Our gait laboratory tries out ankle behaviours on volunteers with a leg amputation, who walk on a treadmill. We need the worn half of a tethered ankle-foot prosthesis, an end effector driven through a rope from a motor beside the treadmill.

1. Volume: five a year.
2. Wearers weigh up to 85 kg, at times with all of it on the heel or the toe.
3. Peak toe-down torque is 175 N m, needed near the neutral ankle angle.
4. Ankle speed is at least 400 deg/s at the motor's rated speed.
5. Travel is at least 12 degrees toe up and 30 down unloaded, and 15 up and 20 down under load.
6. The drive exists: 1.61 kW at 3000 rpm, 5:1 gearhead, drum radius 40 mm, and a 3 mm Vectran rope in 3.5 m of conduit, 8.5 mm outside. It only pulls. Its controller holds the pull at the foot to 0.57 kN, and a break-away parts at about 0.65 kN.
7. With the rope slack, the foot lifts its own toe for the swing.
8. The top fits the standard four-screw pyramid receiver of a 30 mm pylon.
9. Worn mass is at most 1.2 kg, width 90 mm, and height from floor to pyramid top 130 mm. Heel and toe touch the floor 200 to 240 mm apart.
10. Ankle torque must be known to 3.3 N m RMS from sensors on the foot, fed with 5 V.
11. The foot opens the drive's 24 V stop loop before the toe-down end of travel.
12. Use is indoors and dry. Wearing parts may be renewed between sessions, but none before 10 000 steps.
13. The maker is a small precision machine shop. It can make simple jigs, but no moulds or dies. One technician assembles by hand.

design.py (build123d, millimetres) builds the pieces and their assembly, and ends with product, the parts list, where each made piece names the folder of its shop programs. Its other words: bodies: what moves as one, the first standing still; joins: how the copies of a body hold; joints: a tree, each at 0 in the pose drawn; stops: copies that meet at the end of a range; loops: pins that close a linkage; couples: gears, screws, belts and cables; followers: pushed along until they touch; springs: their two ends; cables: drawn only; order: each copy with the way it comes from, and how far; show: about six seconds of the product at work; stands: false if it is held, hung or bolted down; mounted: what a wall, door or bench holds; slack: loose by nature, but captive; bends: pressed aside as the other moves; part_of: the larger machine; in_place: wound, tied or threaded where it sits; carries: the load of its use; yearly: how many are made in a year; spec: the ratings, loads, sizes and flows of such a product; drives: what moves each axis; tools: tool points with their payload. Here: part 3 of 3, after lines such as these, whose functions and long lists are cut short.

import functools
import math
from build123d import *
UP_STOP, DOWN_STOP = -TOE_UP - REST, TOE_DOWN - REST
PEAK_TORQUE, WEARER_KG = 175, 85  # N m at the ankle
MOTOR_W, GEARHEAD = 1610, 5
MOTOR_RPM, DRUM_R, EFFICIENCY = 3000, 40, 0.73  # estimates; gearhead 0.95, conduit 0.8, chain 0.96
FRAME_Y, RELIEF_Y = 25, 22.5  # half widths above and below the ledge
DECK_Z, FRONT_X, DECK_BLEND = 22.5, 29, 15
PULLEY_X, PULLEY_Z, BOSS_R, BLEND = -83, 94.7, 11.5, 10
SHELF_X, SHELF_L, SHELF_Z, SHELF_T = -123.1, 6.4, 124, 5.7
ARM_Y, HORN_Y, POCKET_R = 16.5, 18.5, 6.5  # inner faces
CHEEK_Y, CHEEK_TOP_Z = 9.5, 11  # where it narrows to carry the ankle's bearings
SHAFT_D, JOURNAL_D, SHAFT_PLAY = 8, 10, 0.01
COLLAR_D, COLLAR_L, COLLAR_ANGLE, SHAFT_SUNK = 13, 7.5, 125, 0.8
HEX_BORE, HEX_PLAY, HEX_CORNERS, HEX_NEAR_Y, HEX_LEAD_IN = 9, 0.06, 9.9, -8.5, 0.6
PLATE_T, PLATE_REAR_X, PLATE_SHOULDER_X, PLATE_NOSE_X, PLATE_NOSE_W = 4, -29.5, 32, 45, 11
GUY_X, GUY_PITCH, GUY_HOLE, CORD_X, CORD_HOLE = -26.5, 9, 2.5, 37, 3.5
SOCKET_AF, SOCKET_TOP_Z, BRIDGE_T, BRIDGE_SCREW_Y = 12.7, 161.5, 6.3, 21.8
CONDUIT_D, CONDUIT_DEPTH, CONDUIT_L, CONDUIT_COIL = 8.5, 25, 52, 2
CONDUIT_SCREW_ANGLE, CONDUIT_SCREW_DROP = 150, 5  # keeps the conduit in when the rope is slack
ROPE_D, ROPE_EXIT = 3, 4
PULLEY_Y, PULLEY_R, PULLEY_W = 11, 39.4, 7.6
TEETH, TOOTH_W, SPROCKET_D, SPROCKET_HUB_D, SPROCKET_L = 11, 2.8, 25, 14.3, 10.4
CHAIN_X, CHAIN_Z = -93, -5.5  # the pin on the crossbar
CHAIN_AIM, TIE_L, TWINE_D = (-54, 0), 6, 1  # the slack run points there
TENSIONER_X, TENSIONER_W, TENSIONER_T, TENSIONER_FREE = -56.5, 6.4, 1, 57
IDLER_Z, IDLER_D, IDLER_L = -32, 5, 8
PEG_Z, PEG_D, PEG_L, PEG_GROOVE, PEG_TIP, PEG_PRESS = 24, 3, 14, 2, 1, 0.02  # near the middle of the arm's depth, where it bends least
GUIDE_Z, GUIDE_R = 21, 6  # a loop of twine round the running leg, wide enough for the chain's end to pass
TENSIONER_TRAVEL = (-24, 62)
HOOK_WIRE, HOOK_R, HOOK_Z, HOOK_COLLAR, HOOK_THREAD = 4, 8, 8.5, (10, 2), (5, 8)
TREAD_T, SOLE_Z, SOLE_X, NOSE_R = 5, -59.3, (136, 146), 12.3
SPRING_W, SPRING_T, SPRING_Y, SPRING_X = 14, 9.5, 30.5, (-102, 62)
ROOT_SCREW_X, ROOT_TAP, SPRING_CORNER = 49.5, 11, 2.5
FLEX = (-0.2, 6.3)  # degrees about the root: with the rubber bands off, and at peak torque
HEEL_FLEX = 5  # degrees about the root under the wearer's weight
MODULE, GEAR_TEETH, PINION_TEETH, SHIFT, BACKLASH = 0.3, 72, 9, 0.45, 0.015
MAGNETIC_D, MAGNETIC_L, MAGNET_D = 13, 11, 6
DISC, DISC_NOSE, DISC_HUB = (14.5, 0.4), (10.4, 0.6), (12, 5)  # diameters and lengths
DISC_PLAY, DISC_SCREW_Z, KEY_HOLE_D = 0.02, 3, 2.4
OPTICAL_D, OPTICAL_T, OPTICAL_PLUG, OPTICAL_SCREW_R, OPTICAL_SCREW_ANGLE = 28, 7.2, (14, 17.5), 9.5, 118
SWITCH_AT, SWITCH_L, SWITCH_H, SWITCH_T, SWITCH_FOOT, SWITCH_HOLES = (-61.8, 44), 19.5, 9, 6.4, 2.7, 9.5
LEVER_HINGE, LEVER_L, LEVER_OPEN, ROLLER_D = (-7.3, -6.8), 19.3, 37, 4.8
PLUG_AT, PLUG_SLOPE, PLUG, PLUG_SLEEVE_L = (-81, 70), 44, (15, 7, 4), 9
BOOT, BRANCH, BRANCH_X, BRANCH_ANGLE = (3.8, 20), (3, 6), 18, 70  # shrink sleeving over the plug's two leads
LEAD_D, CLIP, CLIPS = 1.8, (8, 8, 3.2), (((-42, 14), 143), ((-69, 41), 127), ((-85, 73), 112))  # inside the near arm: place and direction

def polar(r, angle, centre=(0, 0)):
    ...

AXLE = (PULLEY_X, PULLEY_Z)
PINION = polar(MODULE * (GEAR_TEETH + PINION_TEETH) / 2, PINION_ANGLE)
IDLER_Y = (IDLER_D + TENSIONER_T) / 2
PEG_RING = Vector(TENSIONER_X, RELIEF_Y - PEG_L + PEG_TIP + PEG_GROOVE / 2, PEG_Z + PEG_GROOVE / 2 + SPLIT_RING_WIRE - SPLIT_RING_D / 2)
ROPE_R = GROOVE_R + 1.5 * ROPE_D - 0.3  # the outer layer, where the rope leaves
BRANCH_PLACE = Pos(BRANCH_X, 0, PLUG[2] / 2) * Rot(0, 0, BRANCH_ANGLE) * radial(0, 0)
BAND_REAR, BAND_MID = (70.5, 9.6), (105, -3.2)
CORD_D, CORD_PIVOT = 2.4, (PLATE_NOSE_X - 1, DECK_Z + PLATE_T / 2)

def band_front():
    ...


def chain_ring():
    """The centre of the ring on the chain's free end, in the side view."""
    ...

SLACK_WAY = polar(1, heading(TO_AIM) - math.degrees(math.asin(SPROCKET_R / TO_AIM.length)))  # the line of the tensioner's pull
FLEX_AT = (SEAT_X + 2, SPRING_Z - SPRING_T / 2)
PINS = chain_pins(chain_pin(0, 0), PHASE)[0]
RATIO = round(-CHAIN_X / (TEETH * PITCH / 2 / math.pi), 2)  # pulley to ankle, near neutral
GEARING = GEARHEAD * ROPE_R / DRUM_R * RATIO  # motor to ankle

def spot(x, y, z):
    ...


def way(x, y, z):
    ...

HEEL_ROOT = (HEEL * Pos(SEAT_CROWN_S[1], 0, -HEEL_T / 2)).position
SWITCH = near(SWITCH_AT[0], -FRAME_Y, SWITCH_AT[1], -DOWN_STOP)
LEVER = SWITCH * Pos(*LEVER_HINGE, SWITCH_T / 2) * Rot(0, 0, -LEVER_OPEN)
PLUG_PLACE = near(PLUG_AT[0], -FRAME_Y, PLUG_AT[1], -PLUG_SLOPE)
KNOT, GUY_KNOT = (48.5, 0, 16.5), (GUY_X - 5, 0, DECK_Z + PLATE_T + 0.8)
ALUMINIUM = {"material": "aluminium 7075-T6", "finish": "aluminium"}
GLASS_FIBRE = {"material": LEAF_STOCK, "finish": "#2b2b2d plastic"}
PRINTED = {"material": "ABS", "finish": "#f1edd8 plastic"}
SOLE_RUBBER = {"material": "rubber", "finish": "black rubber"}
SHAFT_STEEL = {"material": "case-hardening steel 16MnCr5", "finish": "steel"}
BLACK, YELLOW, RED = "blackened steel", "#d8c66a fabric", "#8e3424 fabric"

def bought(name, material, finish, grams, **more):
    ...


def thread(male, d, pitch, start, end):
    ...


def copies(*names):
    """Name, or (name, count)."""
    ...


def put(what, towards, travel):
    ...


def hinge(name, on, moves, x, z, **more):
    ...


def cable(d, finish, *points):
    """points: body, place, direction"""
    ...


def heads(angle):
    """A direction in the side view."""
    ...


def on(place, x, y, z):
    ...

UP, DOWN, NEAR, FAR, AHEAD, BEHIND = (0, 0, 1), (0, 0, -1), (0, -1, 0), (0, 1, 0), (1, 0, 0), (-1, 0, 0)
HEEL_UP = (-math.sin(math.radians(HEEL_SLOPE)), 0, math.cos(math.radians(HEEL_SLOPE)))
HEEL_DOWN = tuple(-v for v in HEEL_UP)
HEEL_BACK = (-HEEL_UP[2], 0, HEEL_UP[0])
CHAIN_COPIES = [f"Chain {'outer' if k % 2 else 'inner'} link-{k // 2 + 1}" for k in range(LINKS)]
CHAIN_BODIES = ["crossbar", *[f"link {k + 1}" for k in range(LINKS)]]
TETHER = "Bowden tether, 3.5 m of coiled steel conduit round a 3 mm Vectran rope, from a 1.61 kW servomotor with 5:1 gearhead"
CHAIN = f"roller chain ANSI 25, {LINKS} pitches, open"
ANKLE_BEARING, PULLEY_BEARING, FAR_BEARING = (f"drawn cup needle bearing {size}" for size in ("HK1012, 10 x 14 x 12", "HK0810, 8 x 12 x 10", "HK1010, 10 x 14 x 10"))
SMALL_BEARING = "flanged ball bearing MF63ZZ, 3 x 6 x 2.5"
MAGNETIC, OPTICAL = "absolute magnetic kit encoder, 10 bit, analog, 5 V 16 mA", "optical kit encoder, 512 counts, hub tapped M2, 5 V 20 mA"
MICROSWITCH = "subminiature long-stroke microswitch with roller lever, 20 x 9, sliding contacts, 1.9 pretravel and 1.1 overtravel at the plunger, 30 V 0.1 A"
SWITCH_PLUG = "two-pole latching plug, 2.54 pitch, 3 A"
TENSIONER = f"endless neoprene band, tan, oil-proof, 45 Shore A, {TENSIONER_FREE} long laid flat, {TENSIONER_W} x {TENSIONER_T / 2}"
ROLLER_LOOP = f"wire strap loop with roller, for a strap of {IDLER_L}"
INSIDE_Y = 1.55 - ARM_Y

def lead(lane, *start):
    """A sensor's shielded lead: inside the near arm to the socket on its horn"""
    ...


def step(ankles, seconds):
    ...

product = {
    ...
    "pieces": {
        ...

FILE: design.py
        "Crossbar": {"folder": "crossbar", **ALUMINIUM},
        "Spring clamp": {"folder": "spring_clamp", **ALUMINIUM},
        "Heel clamp": {"folder": "heel_clamp", **ALUMINIUM},
        "Collar": {"folder": "collar", **ALUMINIUM},
        "Series spring": {"folder": "series_spring", **GLASS_FIBRE},
        "Heel spring": {"folder": "heel_spring", **GLASS_FIBRE},
        "Spring shim": {"folder": "spring_shim", "material": "stainless spring steel 301", "finish": "stainless steel"},
        "Chain end link": {"folder": "chain_end_link", "material": "spring steel", "finish": "#3f464b steel"},
        "Chain nut link": {"folder": "chain_nut_link", "material": "alloy steel 42CrMo4", "finish": "#3f464b steel"},
        "Chain pin": {"folder": "chain_pin", **SHAFT_STEEL},
        "Ankle shaft": {"folder": "ankle_shaft", **SHAFT_STEEL},
        "Pulley shaft": {"folder": "pulley_shaft", **SHAFT_STEEL},
        "Encoder gear": {"folder": "encoder_gear", "material": "stainless steel 303", "finish": "stainless steel"},
        "Gear guard": {"folder": "gear_guard", **PRINTED},
        "Rope bush": {"folder": "rope_bush", "material": "stainless steel 303", "finish": "stainless steel"},
        "Anchor plate": {"folder": "anchor_plate", "material": "acetal (POM)", "finish": "#f1edd8 plastic"},  # natural; the rubber bands bend its nose at every step
        "Toe pad": {"folder": "toe_pad", **PRINTED},
        "Heel pad": {"folder": "heel_pad", **PRINTED},
        "Toe tread": {"folder": "toe_tread", **SOLE_RUBBER},
        "Heel tread": {"folder": "heel_tread", **SOLE_RUBBER},
        "Stop pad": {"folder": "stop_pad", "material": "rubber NBR", "finish": "black rubber"},  # 90 Shore A
        "Pyramid adapter": bought("prosthetic four-hole pyramid adapter, titanium", "titanium", "titanium", 62),
        "Conduit": bought(TETHER, "steel", "black plastic", 9),
        "Rope": bought(TETHER, "Vectran rope", "#c9b080 fabric", 3),
        "Chain inner link": bought(CHAIN, "steel", "#4a4642 steel", 0.9),
        "Chain outer link": bought(CHAIN, "steel", "#4a4642 steel", 0.9),
        # A stock sprocket whose hub is shortened and broached before it is fitted
        "Sprocket": bought("sprocket ANSI 25, 11 teeth, hardened teeth, hexagon bore 9, set screw M3", "steel", BLACK, 12, threads=[thread(False, 3, 0.5, (HEX_BORE / 2, 0, SPROCKET_L / 2 + 1), (SPROCKET_HUB_D / 2, 0, SPROCKET_L / 2 + 1))]),
        "Adapter sleeve": bought("aluminium round spacer M6 x 4, plain, outside 10", "aluminium 6061-T6", "aluminium", 0.5),
        "Lead tape": bought("cloth adhesive tape, 30 wide", "fabric", "#d9d2b8 fabric", 0.3),
        "Lead clip": bought("self-adhesive cable clip 8 x 8, for a 2 mm lead", "PA6", "black plastic", 0.15),
        "Ankle bearing cup": bought(ANKLE_BEARING, "case-hardened sheet steel", "bright steel", 2.64),
        "Ankle bearing needles": bought(ANKLE_BEARING, "bearing steel 100Cr6", "bright steel", 2.16),
        "Pulley bearing cup": bought(PULLEY_BEARING, "case-hardened sheet steel", "bright steel", 1.65),
        "Pulley bearing needles": bought(PULLEY_BEARING, "bearing steel 100Cr6", "bright steel", 1.35),
        "Far pulley bearing cup": bought(FAR_BEARING, "case-hardened sheet steel", "bright steel", 2.25),
        "Far pulley bearing needles": bought(FAR_BEARING, "bearing steel 100Cr6", "bright steel", 1.84),
        "Ankle washer": bought("plastic thrust washer 10 x 16 x 1.5", "acetal (POM)", "dark grey plastic", 0.3),
        "Pulley washer": bought("plastic thrust washer 8 x 14 x 0.5", "acetal (POM)", "dark grey plastic", 0.1),
        "Far pulley washer": bought("plastic thrust washer 10 x 16 x 0.5", "acetal (POM)", "dark grey plastic", 0.1),
        "Pinion": bought("stem pinion, module 0.3, 9 teeth, stem 3", "stainless steel 303", "stainless steel", 1.5),
        "Pinion bearing outer": bought(SMALL_BEARING, "bearing steel 100Cr6", "steel", 0.2),
        "Pinion bearing inner": bought(SMALL_BEARING, "bearing steel 100Cr6", "steel", 0.1),
        "Ankle encoder": bought(MAGNETIC, "PC", "black plastic", 4),
        "Ankle encoder magnet": bought(MAGNETIC, "PA6-GF30", "black plastic", 0.6),
        "Pulley encoder": bought(OPTICAL, "PC", "black plastic", 6),
        "Pulley encoder disc": bought(OPTICAL, "aluminium 6061-T6", "aluminium", 0.8, threads=[thread(False, 2, 0.4, (SHAFT_D / 2, 0, DISC_SCREW_Z), (DISC_HUB[0] / 2, 0, DISC_SCREW_Z))]),
        "Pulley encoder socket": bought(OPTICAL, "PA6", "#f1edd8 plastic", 0.3),
        "Limit switch": bought(MICROSWITCH, "pbt", "black plastic", 1.6),
        "Limit switch lever": bought(MICROSWITCH, "stainless steel 301", "stainless steel", 0.25),
        "Switch plug": bought(SWITCH_PLUG, "PA6", "black plastic", 0.6),
        "Switch plug contact": bought(SWITCH_PLUG, "phosphor bronze", "brass", 0.02),
        "Sensor socket": bought("nine-pole latching socket, 1.25 pitch, 1 A", "PA6", "black plastic", 0.5),
        "Band hook": bought("forged eye screw with collar, M5 x 8, eye 12", "steel", "zinc steel", 6.5, threads=[thread(True, HOOK_THREAD[0], 0.8, (0, 0, 0), (0, 0, -HOOK_THREAD[1]))]),
        "Hook shim": bought("shim ring DIN 988, 5 x 10 x 0.2", "steel", "steel", 0.1),  # chosen so that the tightened eye stands across the foot
        "Rubber bands": bought("hank of 15 rubber bands, each 102 long, 3.2 x 1.1", "rubber NR", "#d6b772 rubber", 11),
        "Band link": bought("wire snap link 25 x 2.4", "stainless steel 304", "stainless steel", 2.3),
        "Chain tensioner": bought(TENSIONER, "rubber CR", "#b59a58 rubber", 0.3),
        "Tensioner standing leg": bought(TENSIONER, "rubber CR", "#b59a58 rubber", 0.3),
        "Tensioner ring": bought("split key ring 10, inside 8, wire 1 x 0.8, 2.4 kg", "spring steel", BLACK, 0.32),
        "Tensioner pin": bought(f"spring anchor pin 3 m6 x {PEG_L}, groove 2 x 2", "stainless steel 303", "stainless steel", 0.8),
        "Tensioner loop": bought(ROLLER_LOOP, "stainless steel 304", "stainless steel", 0.45),
        "Tensioner roller": bought(ROLLER_LOOP, "acetal (POM)", "black plastic", 0.2),
        "Chain tie": bought("aramid twine 1 mm", "aramid twine", YELLOW, 0.1),
        "Heel cord": bought("aramid twine 1 mm", "aramid twine", YELLOW, 0.2),
        "Guy cord knot": bought("aramid twine 1 mm", "aramid twine", YELLOW, 0.01),
        "Cord knot": bought("polyester cord 2.4 mm", "polyester cord", RED, 0.3),
        "Adapter screw": bought("countersunk screw with cross recess ISO7046 M6x20", "stainless steel 304", "stainless steel", 4.8, threads=[thread(True, 6, 1, (0, 0, -3), (0, 0, -20))]),
        "Crossbar washer": bought("washer SAE no. 10, 5.5 x 12.7 x 1.2, yellow zinc", "steel", "brass", 1),
        "Root washer": bought("conical spring washer DIN 6796 M5, 5.3 x 11 x 1.2", "spring steel", BLACK, 0.7),
        # Every screw that goes into metal is set with medium threadlocker.
        "Socket screw": {"bought": "ISO4762 M3x12", "finish": BLACK},
        "Heel screw": {"bought": "ISO4762 M6x20", "finish": BLACK},
        "Heel pad screw": {"bought": "ISO4762 M3x16", "finish": BLACK},
        "Heel pad nut": {"bought": "ISO10511 M3"},
        "Ear screw": {"bought": "ISO4762 M2.5x12", "finish": BLACK},
        "Gear screw": {"bought": "ISO4026 M3x6", "finish": BLACK},
        "Root screw": {"bought": "ISO4762 M5x22", "finish": BLACK},
        "Crossbar screw": {"bought": "ISO4762 M5x16", "finish": BLACK},
        "Link screw": {"bought": "ISO4762 M3x10", "finish": BLACK},
        "Toe pad insert": {"bought": "INSERT M3x5"},
        "Toe pad screw": {"bought": "ISO4762 M3x8", "finish": "stainless steel"},
        "Hub screw": {"bought": "ISO4026 M3x3", "finish": BLACK},
        "Conduit screw": {"bought": "ISO4026 M3x3", "finish": "stainless steel"},
        "Collar screw": {"bought": "ISO4026 M3x8", "finish": "stainless steel"},

        "Disc screw": {"bought": "ISO4026 M2x2", "finish": BLACK},
        "Encoder screw": {"bought": "ISO4762 M2x10", "finish": BLACK},
        "Switch screw": {"bought": "ISO7045 M2x12", "finish": "stainless steel"},
    },
    "bodies": {
        "frame": ["Frame-1"],
        "toe": copies("Toe", "Ankle shaft", "Ear screw", ("Ankle bearing needles", 2), "Encoder gear", "Gear screw", "Gear guard", ("Series spring", 2), ("Spring shim", 2), ("Spring clamp", 2), ("Root washer", 2), ("Root screw", 2),
                      "Toe pad", "Toe tread", "Toe pad insert", "Toe pad screw", "Band hook", "Hook shim", "Rubber bands"),
        "crossbar": copies("Crossbar", ("Stop pad", 2), ("Crossbar washer", 2), ("Crossbar screw", 2), "Chain end link", "Chain nut link", ("Link screw", 2), "Chain pin"),
        "heel": copies("Heel spring", "Heel cord", "Tensioner loop", "Chain tensioner", "Tensioner standing leg", "Heel pad", ("Heel pad screw", 2), ("Heel pad nut", 2), "Heel tread"),
        "pulley": copies("Pulley", "Rope", "Pulley shaft", "Sprocket", ("Hub screw", 2), "Pulley bearing needles", "Far pulley bearing needles", "Collar", "Collar screw", "Pulley encoder disc", "Disc screw"),
        "pinion": copies("Pinion", ("Pinion bearing inner", 2), "Ankle encoder magnet"),
        "switch lever": ["Limit switch lever-1"],
        "band link": ["Band link-1", "Cord knot-1"],
        **{body: [copy] for body, copy in zip(CHAIN_BODIES[1:], CHAIN_COPIES)},
        "chain tie": ["Chain tie-1", "Tensioner ring-1"],
        "tensioner roller": ["Tensioner roller-1"],
    },
    "joins": [
        *[[copy, "Frame-1", "press"] for copy in copies(("Ankle bearing cup", 2), "Pulley bearing cup", "Far pulley bearing cup")],
        *[[copy, "Frame-1", "glue"] for copy in copies(("Pinion bearing outer", 2))],
        *[[copy, "Pinion-1", "glue"] for copy in copies(("Pinion bearing inner", 2))],
        ["Ankle encoder magnet-1", "Pinion-1", "press"],
        ["Tensioner pin-1", "Frame-1", "press"],
        ["Gear guard-1", "Encoder gear-1", "glue"],
        ["Chain tie-1", "Tensioner ring-1", "tie"],
        ["Tensioner ring-2", "Tensioner pin-1", "linked"],
        ["Tensioner loop-1", "Heel cord-1", "linked"],
        *[[copy, "Crossbar-1", "glue"] for copy in copies(("Stop pad", 2))],
        *[["Chain pin-1", copy, "press"] for copy in copies("Chain end link", "Chain nut link")],
        ["Ankle encoder-1", "Frame-1", "glue"],  # on the adhesive base that it is sold with
        *[[copy, "Frame-1", "glue"] for copy in copies("Switch plug", "Sensor socket", ("Lead clip", len(CLIPS)))],  # on adhesive pads
        ["Lead tape-1", "Conduit socket-1", "glue"],
        ["Toe-1", "Ankle shaft-1", "clamp"],
        ["Rope-1", "Pulley-1", "linked"],  # wound on, and knotted inside the rim
        ["Heel cord-1", "Heel spring-1", "tie"],
        ["Toe pad insert-1", "Toe pad-1", "press"],  # knurled, and melted in with a hot iron
        ["Toe tread-1", "Toe pad-1", "glue"],
        ["Heel tread-1", "Heel pad-1", "glue"],
    ],
    "joints": [
        hinge("ankle", "frame", "toe", 0, 0, range=[UP_STOP, DOWN_STOP]),
        hinge("series springs", "toe", "crossbar", *FLEX_AT, range=FLEX, flexes="Series spring-1"),
        hinge("heel spring", "frame", "heel", HEEL_ROOT.X, HEEL_ROOT.Z, range=[0, HEEL_FLEX], flexes="Heel spring-1"),
        hinge("pulley", "frame", "pulley", *AXLE),
        hinge("pinion", "frame", "pinion", PINION.X, PINION.Y),
        hinge("switch lever", "frame", "switch lever", LEVER.position.X, LEVER.position.Z, range=[-LEVER_OPEN, 0]),
        hinge("band link", "frame", "band link", *CORD_PIVOT, slack=True),
        {"name": "tensioner roller", "type": "hinge", "on": "heel", "moves": "tensioner roller", "at": spot(TENSIONER_X, IDLER_Y, IDLER_Z), "axis": way(*AHEAD), "slack": True},
        {"name": "tensioner", "type": "slide", "on": "frame", "moves": "chain tie", "at": spot(PINS[-1].X, 0, PINS[-1].Y), "axis": way(SLACK_WAY.X, 0, SLACK_WAY.Y), "range": TENSIONER_TRAVEL},
        *[hinge(f"chain {k + 1}", CHAIN_BODIES[k], CHAIN_BODIES[k + 1], p.X, p.Y, range=[-60, 60], limp=True) for k, p in enumerate(PINS[:-1])],
    ],
    "loops": [{"between": ["chain tie", CHAIN_BODIES[-1]], "at": spot(PINS[-1].X, 0, PINS[-1].Y), "axis": [0, 1, 0]}],
    "stops": [
        {"joint": "ankle", "at": UP_STOP, "between": ["Toe-1", "Frame-1"]},
        {"joint": "ankle", "at": DOWN_STOP, "between": ["Crossbar-1", "Frame-1"]},
    ],
    "couples": [
        # It is the pulley that drives, and through the chain. The chain's lever shortens toe down, so that 49 degrees take 375 at the pulley
        {"follows": "pulley", "drive": "ankle", "ratio": RATIO, "cable": True},
        {"follows": "pinion", "drive": "ankle", "ratio": -GEAR_TEETH / PINION_TEETH, "between": ["Pinion-1", "Encoder gear-1"]},
    ],
    "followers": [{"joint": "switch lever", "between": ["Limit switch lever-1", "Series spring-1"], "toward": 1}],
    "bends": [*[["Chain tensioner-1", copy] for copy in CHAIN_COPIES[-11:]], *[[copy, "Frame-1"] for copy in copies(("Stop pad", 2))]],
    # Its controller holds the chain to 1.9 kN, and a break-away cord parts at 2.2. The torques are those near neutral
    "drives": [{"joint": "ankle", "by": ["Conduit-1", "Rope-1"], "rated": round(MOTOR_W / (MOTOR_RPM * math.pi / 30) * GEARING * EFFICIENCY), "peak": PEAK_TORQUE,
                "speed": round(6 * MOTOR_RPM / GEARING), "brake": False}],
    "springs": [
        {"copy": "Series spring-2", "from": ["toe", spot(ROOT_SCREW_X, SPRING_Y, FLEX_AT[1])], "to": ["crossbar", spot(CHAIN_X, SPRING_Y, FLEX_AT[1])]},
        # Stretched to 1.5 times their length toe up, where they pull 70 N, and to 2.3 toe down, 165 N.
        # Toe up that is 2.2 N m against the tensioner's 0.8, so the toe comes home to its stop; near neutral 3 N m are left to lift it and draw back the rope.
        {"copy": "Rubber bands-1", "from": ["band link", spot(BAND_REAR[0], 0, BAND_REAR[1])], "to": ["toe", spot(band_front().X, 0, band_front().Y)]},
        {"copy": "Chain tensioner-1", "from": ["heel", spot(TENSIONER_X, 0, IDLER_Z)], "to": ["chain tie", spot(chain_ring().X, 0, chain_ring().Y)]},
        {"copy": "Tensioner standing leg-1", "from": ["heel", spot(TENSIONER_X, 2 * IDLER_Y, IDLER_Z)], "to": ["frame", spot(*PEG_RING)]},
    ],
    # Electrics. Motor, drive and computer stand beside the treadmill, so the three leads end at the nine-pole socket, where the tether's sensor cable plugs in.
    # They keep to the near arm, 19 or more from the plane of pulley and rope.
    #   5 V, 40 mA from the computer's interface: both encoders.
    #   Ankle encoder: 5 V, ground and angle, to an analog input. Pulley encoder: 5 V, ground, A and B, to a counter.
    #   The ankle encoder turns 392 degrees over the unloaded range, so the computer counts its wrap. It starts the count, and zeroes the pulley, where the bands
    #   hold the crossbar on the heel pad, 14 up. The gear is set there to read 28 degrees: the loaded range, 17 up to 27 down, then reads 4 to 356 without a wrap.
    #   24 V, 10 mA from the drive's stop input: the limit switch (COM and NC), in series with the wearer's and the operator's stop buttons.
    #   When that loop opens, the drive brakes the motor at peak current, and then cuts it (stop category 1). From full speed that takes 120 degrees of the motor;
    #   the switch opens 50 before the stop, and the tether's stretch takes the rest, with the break-away as its fuse.
    "cables": [
        lead(0, ((PINION.X - MAGNETIC_D / 2 - 2.5, MAGNETIC_L - CHEEK_Y - 2, PINION.Y), BEHIND), *[((x, INSIDE_Y, z), heads(turn)) for (x, z), turn in CLIPS], ((-100, INSIDE_Y + LEAD_D, PULLEY_Z - 2), heads(100))),
        lead(1, (on(PLUG_PLACE, -PLUG[0] / 2, 0, PLUG[2] / 2), (-1, 0, 1)), ((-94.5, -RELIEF_Y, 81), (-0.3, 1, 0.4)), ((-98.2, INSIDE_Y - 1, PULLEY_Z), UP)),
        lead(2, ((PULLEY_X - OPTICAL_PLUG[0] / 2, OPTICAL_T / 2 - ARM_Y, PULLEY_Z + OPTICAL_PLUG[1] + 0.6), BEHIND)),
        cable(TWINE_D, YELLOW, ("frame", (GUY_X, 0, DECK_Z + PLATE_T / 2), DOWN), ("frame", (GUY_X - 4, 0, DECK_Z - 1), BEHIND), ("frame", (TENSIONER_X + 2 * GUIDE_R, -TWINE_D, GUIDE_Z), BEHIND),
              ("frame", (TENSIONER_X + 2, -GUIDE_R, GUIDE_Z), BEHIND), ("frame", (TENSIONER_X + 2 - GUIDE_R, 0, GUIDE_Z), FAR), ("frame", (TENSIONER_X + 2, GUIDE_R, GUIDE_Z), AHEAD),
              ("frame", (TENSIONER_X + 2 * GUIDE_R, TWINE_D, GUIDE_Z), (1, 0, 0.3)), ("frame", GUY_KNOT, AHEAD), ("frame", (GUY_X, 0, DECK_Z + PLATE_T / 2), DOWN)),
        cable(ROPE_D, "#c9b080 fabric", ("frame", (PULLEY_X - ROPE_R, PULLEY_Y, PULLEY_Z), UP), *[("frame", (SHELF_X, PULLEY_Y, SOCKET_TOP_Z - CONDUIT_DEPTH + rise), UP) for rise in (0, CONDUIT_L)]),
        cable(CORD_D, RED, ("band link", KNOT, BEHIND), ("frame", (CORD_X + 2, 0, DECK_Z - 2.5), (-1, 0, 0.5)), ("frame", (CORD_X, 0, DECK_Z + PLATE_T / 2), UP), ("frame", (PLATE_NOSE_X - 3, 0, DECK_Z + PLATE_T + 1.8), AHEAD),
              ("band link", (55, 2.2, 20), (1, -0.2, -0.5)), ("band link", (56.5, 0, 17.8), NEAR), ("band link", KNOT, BEHIND)),
        cable(1.4, "black rubber", ("frame", on(SWITCH, -8, SWITCH_FOOT + 3.3, SWITCH_T / 2), (-0.4, 0.3, 1)), ("frame", on(PLUG_PLACE, BOOT[1] - 0.5, 0, PLUG[2] / 2), (-1, 0, 1))),
        cable(1.4, "#a8383a plastic", ("frame", on(SWITCH, 8, SWITCH_FOOT + 3.3, SWITCH_T / 2), (-0.35, 0, 1)), ("frame", (-56.5, -27.5, 56), (-0.5, 0, 1)),
              ("frame", on(PLUG_PLACE * BRANCH_PLACE, 0, 0, BRANCH[1] - 0.5), heads(180 + BRANCH_ANGLE - PLUG_SLOPE))),
    ],
    "order": [
        {"put": ["Frame-1"]},
        put(["Ankle bearing cup-1", "Ankle bearing needles-1"], NEAR, 15),
        put(["Ankle bearing cup-2", "Ankle bearing needles-2"], FAR, 15),
        put(["Pulley bearing cup-1", "Pulley bearing needles-1"], NEAR, 15),  # with an anvil between the arms
        put(["Far pulley bearing cup-1", "Far pulley bearing needles-1"], FAR, 15),
        put("Tensioner pin-1", FAR, 18),
        put(["Pinion bearing outer-1", "Pinion bearing inner-1"], NEAR, 6),
        {"put": ["Pinion bearing outer-2", "Pinion bearing inner-2"], "path": [[0, 4, 0], [0, 0, 35]]},
        put("Pinion-1", NEAR, 22),
        {"put": ["Ankle encoder-1", "Ankle encoder magnet-1"], "path": [[0, 7, 0], [0, 0, 35]]},
        put(copies(("Lead clip", len(CLIPS)), "Sensor socket"), FAR, 6),
        {"put": ["Pulley encoder-1", "Pulley encoder disc-1", "Pulley encoder socket-1"], "path": [[0, 3, 0], [0, 0, 40]]},
        {"put": copies(("Encoder screw", 2)), "path": [[0, 14, 0], [0, 0, 45]]},
        # One hand pushes the shaft on through the far bearing, while the other holds first the pulley and then the sprocket in its way.
        {"put": ["Pulley-1"], "path": [[0, -1, 0], [60, 0, 0]]},
        put("Sprocket-1", AHEAD, 50),
        put("Far pulley washer-1", FAR, 10),
        put("Pulley shaft-1", FAR, 62),
        put("Pulley washer-1", NEAR, 10),
        put("Collar-1", NEAR, 10),
        put("Collar screw-1", heads(COLLAR_ANGLE), 6),
        put(copies(("Hub screw", 2)), AHEAD, 6),
        put("Disc screw-1", AHEAD, 12),  # its key slides the disc's hub up to the sprocket, and locks it there
        put(["Limit switch-1", "Limit switch lever-1"], NEAR, 10),
        put(copies(("Switch screw", 2)), NEAR, 14),
        put(copies("Switch plug", ("Switch plug contact", 2)), NEAR, 10),
        put("Conduit socket-1", UP, 10),
        put(copies(("Socket screw", 2)), UP, 14),
        put("Anchor plate-1", UP, 10),
        put(copies(("Adapter sleeve", 4)), UP, 6),
        put("Pyramid adapter-1", UP, 10),
        put(copies(("Adapter screw", 4)), UP, 22),
        {"group": "heel", "steps": [
            {"put": ["Heel spring-1"]},
            put("Heel pad-1", HEEL_BACK, 15),
            put(copies(("Heel pad screw", 2)), HEEL_UP, 20),
            put(copies(("Heel pad nut", 2)), HEEL_DOWN, 6),
            put("Heel tread-1", NEAR, 45),
        ]},
        put("@heel", HEEL_DOWN, 10),
        put("Heel clamp-1", HEEL_DOWN, 10),
        put(copies(("Heel screw", 2)), HEEL_DOWN, 22),
        put("Ankle washer-1", NEAR, 5), put("Ankle washer-2", FAR, 5),  # greased, into their recesses
        put("Toe-1", AHEAD, 60),
        put("Ankle shaft-1", FAR, 75),
        put("Ear screw-1", DOWN, 12),
        put("Encoder gear-1", NEAR, 15),
        put("Gear screw-1", AHEAD, 5),  # the pinion is now leant on a foil in the mesh, and compound is wicked in round its outer bearing
        put("Gear guard-1", NEAR, 15),
        {"put": CHAIN_COPIES, "in_place": "wound"},
        {"group": "crossbar", "steps": [{"put": ["Crossbar-1"]}, put("Chain end link-1", UP, 16), put("Chain nut link-1", UP, 16)]},
        {"put": ["@crossbar"], "path": [[0, 0, -11], [-30, 0, 0]]},
        put("Chain pin-1", NEAR, 12),  # with a chain tool
        put(copies(("Link screw", 2)), NEAR, 40),
        put(copies(("Stop pad", 2)), UP, 12),
        put("Spring shim-1", NEAR, 20), put("Spring shim-2", FAR, 20),
        put("Series spring-1", NEAR, 20), put("Series spring-2", FAR, 20),
        put(copies(("Spring clamp", 2)), DOWN, 12),
        put(copies(("Root washer", 2)), DOWN, 5),
        put(copies(("Root screw", 2)), DOWN, 24),
        put(copies(("Crossbar washer", 2)), UP, 5),
        put(copies(("Crossbar screw", 2)), UP, 18),
        put(["Tensioner loop-1", "Tensioner roller-1"], NEAR, 45),
        {"put": ["Chain tie-1", "Heel cord-1"], "in_place": "tied"},
        {"put": ["Chain tensioner-1", "Tensioner standing leg-1"], "in_place": "threaded"},
        {"put": copies(("Tensioner ring", 2)), "in_place": "threaded"},
        {"put": ["Guy cord knot-1"], "in_place": "tied"},
        put("Hook shim-1", UP, 5),
        put("Band hook-1", UP, 10),
        {"group": "toe sole", "steps": [{"put": ["Toe pad-1"]}, put("Toe pad insert-1", UP, 7), put("Toe tread-1", DOWN, 25)]},
        put("@toe sole", DOWN, 12),
        put("Toe pad screw-1", UP, 10),
        put("Band link-1", UP, 20),
        {"put": ["Cord knot-1"], "in_place": "tied"},
        {"put": ["Rubber bands-1"], "in_place": "wound"},
        put("Rope bush-1", UP, 37),
        put("Conduit-1", UP, 28),
        put("Conduit screw-1", (polar(1, CONDUIT_SCREW_ANGLE).X, polar(1, CONDUIT_SCREW_ANGLE).Y, 0), 5),
        {"put": ["Lead tape-1"], "in_place": "wound"},
        {"put": ["Rope-1"], "in_place": "wound"},
    ],
    "show": [{"move": {"heel spring": HEEL_FLEX / 2}, "seconds": 0.4}, {"move": {"heel spring": 0}, "seconds": 0.4},
             *step(range(-1, -11, -1), 1.2), *step(range(-9, 27), 2.2), *step(range(25, -1, -1), 1.8)],
    "tools": [{"on": "Toe tread-1", "at": spot(SOLE_X[1], 0, SOLE_Z - TREAD_T), "payload_kg": WEARER_KG}],
    # Chain and pulley run open: this is a laboratory foot, worn on a treadmill in an overhead harness, with two stop buttons at hand.
    "stands": False,
    "mounted": ["Pyramid adapter-1"],
    "carries": [{"on": ["Toe tread-1"], "newtons": round(1000 * PEAK_TORQUE / SOLE_X[1]), "way": UP}, {"on": ["Heel tread-1"], "newtons": 10 * WEARER_KG, "way": UP}],
    "spec": {"grams": 1100, "volts": 5, "loads": [{"joint": "ankle", "newton_metres": PEAK_TORQUE}]},
}
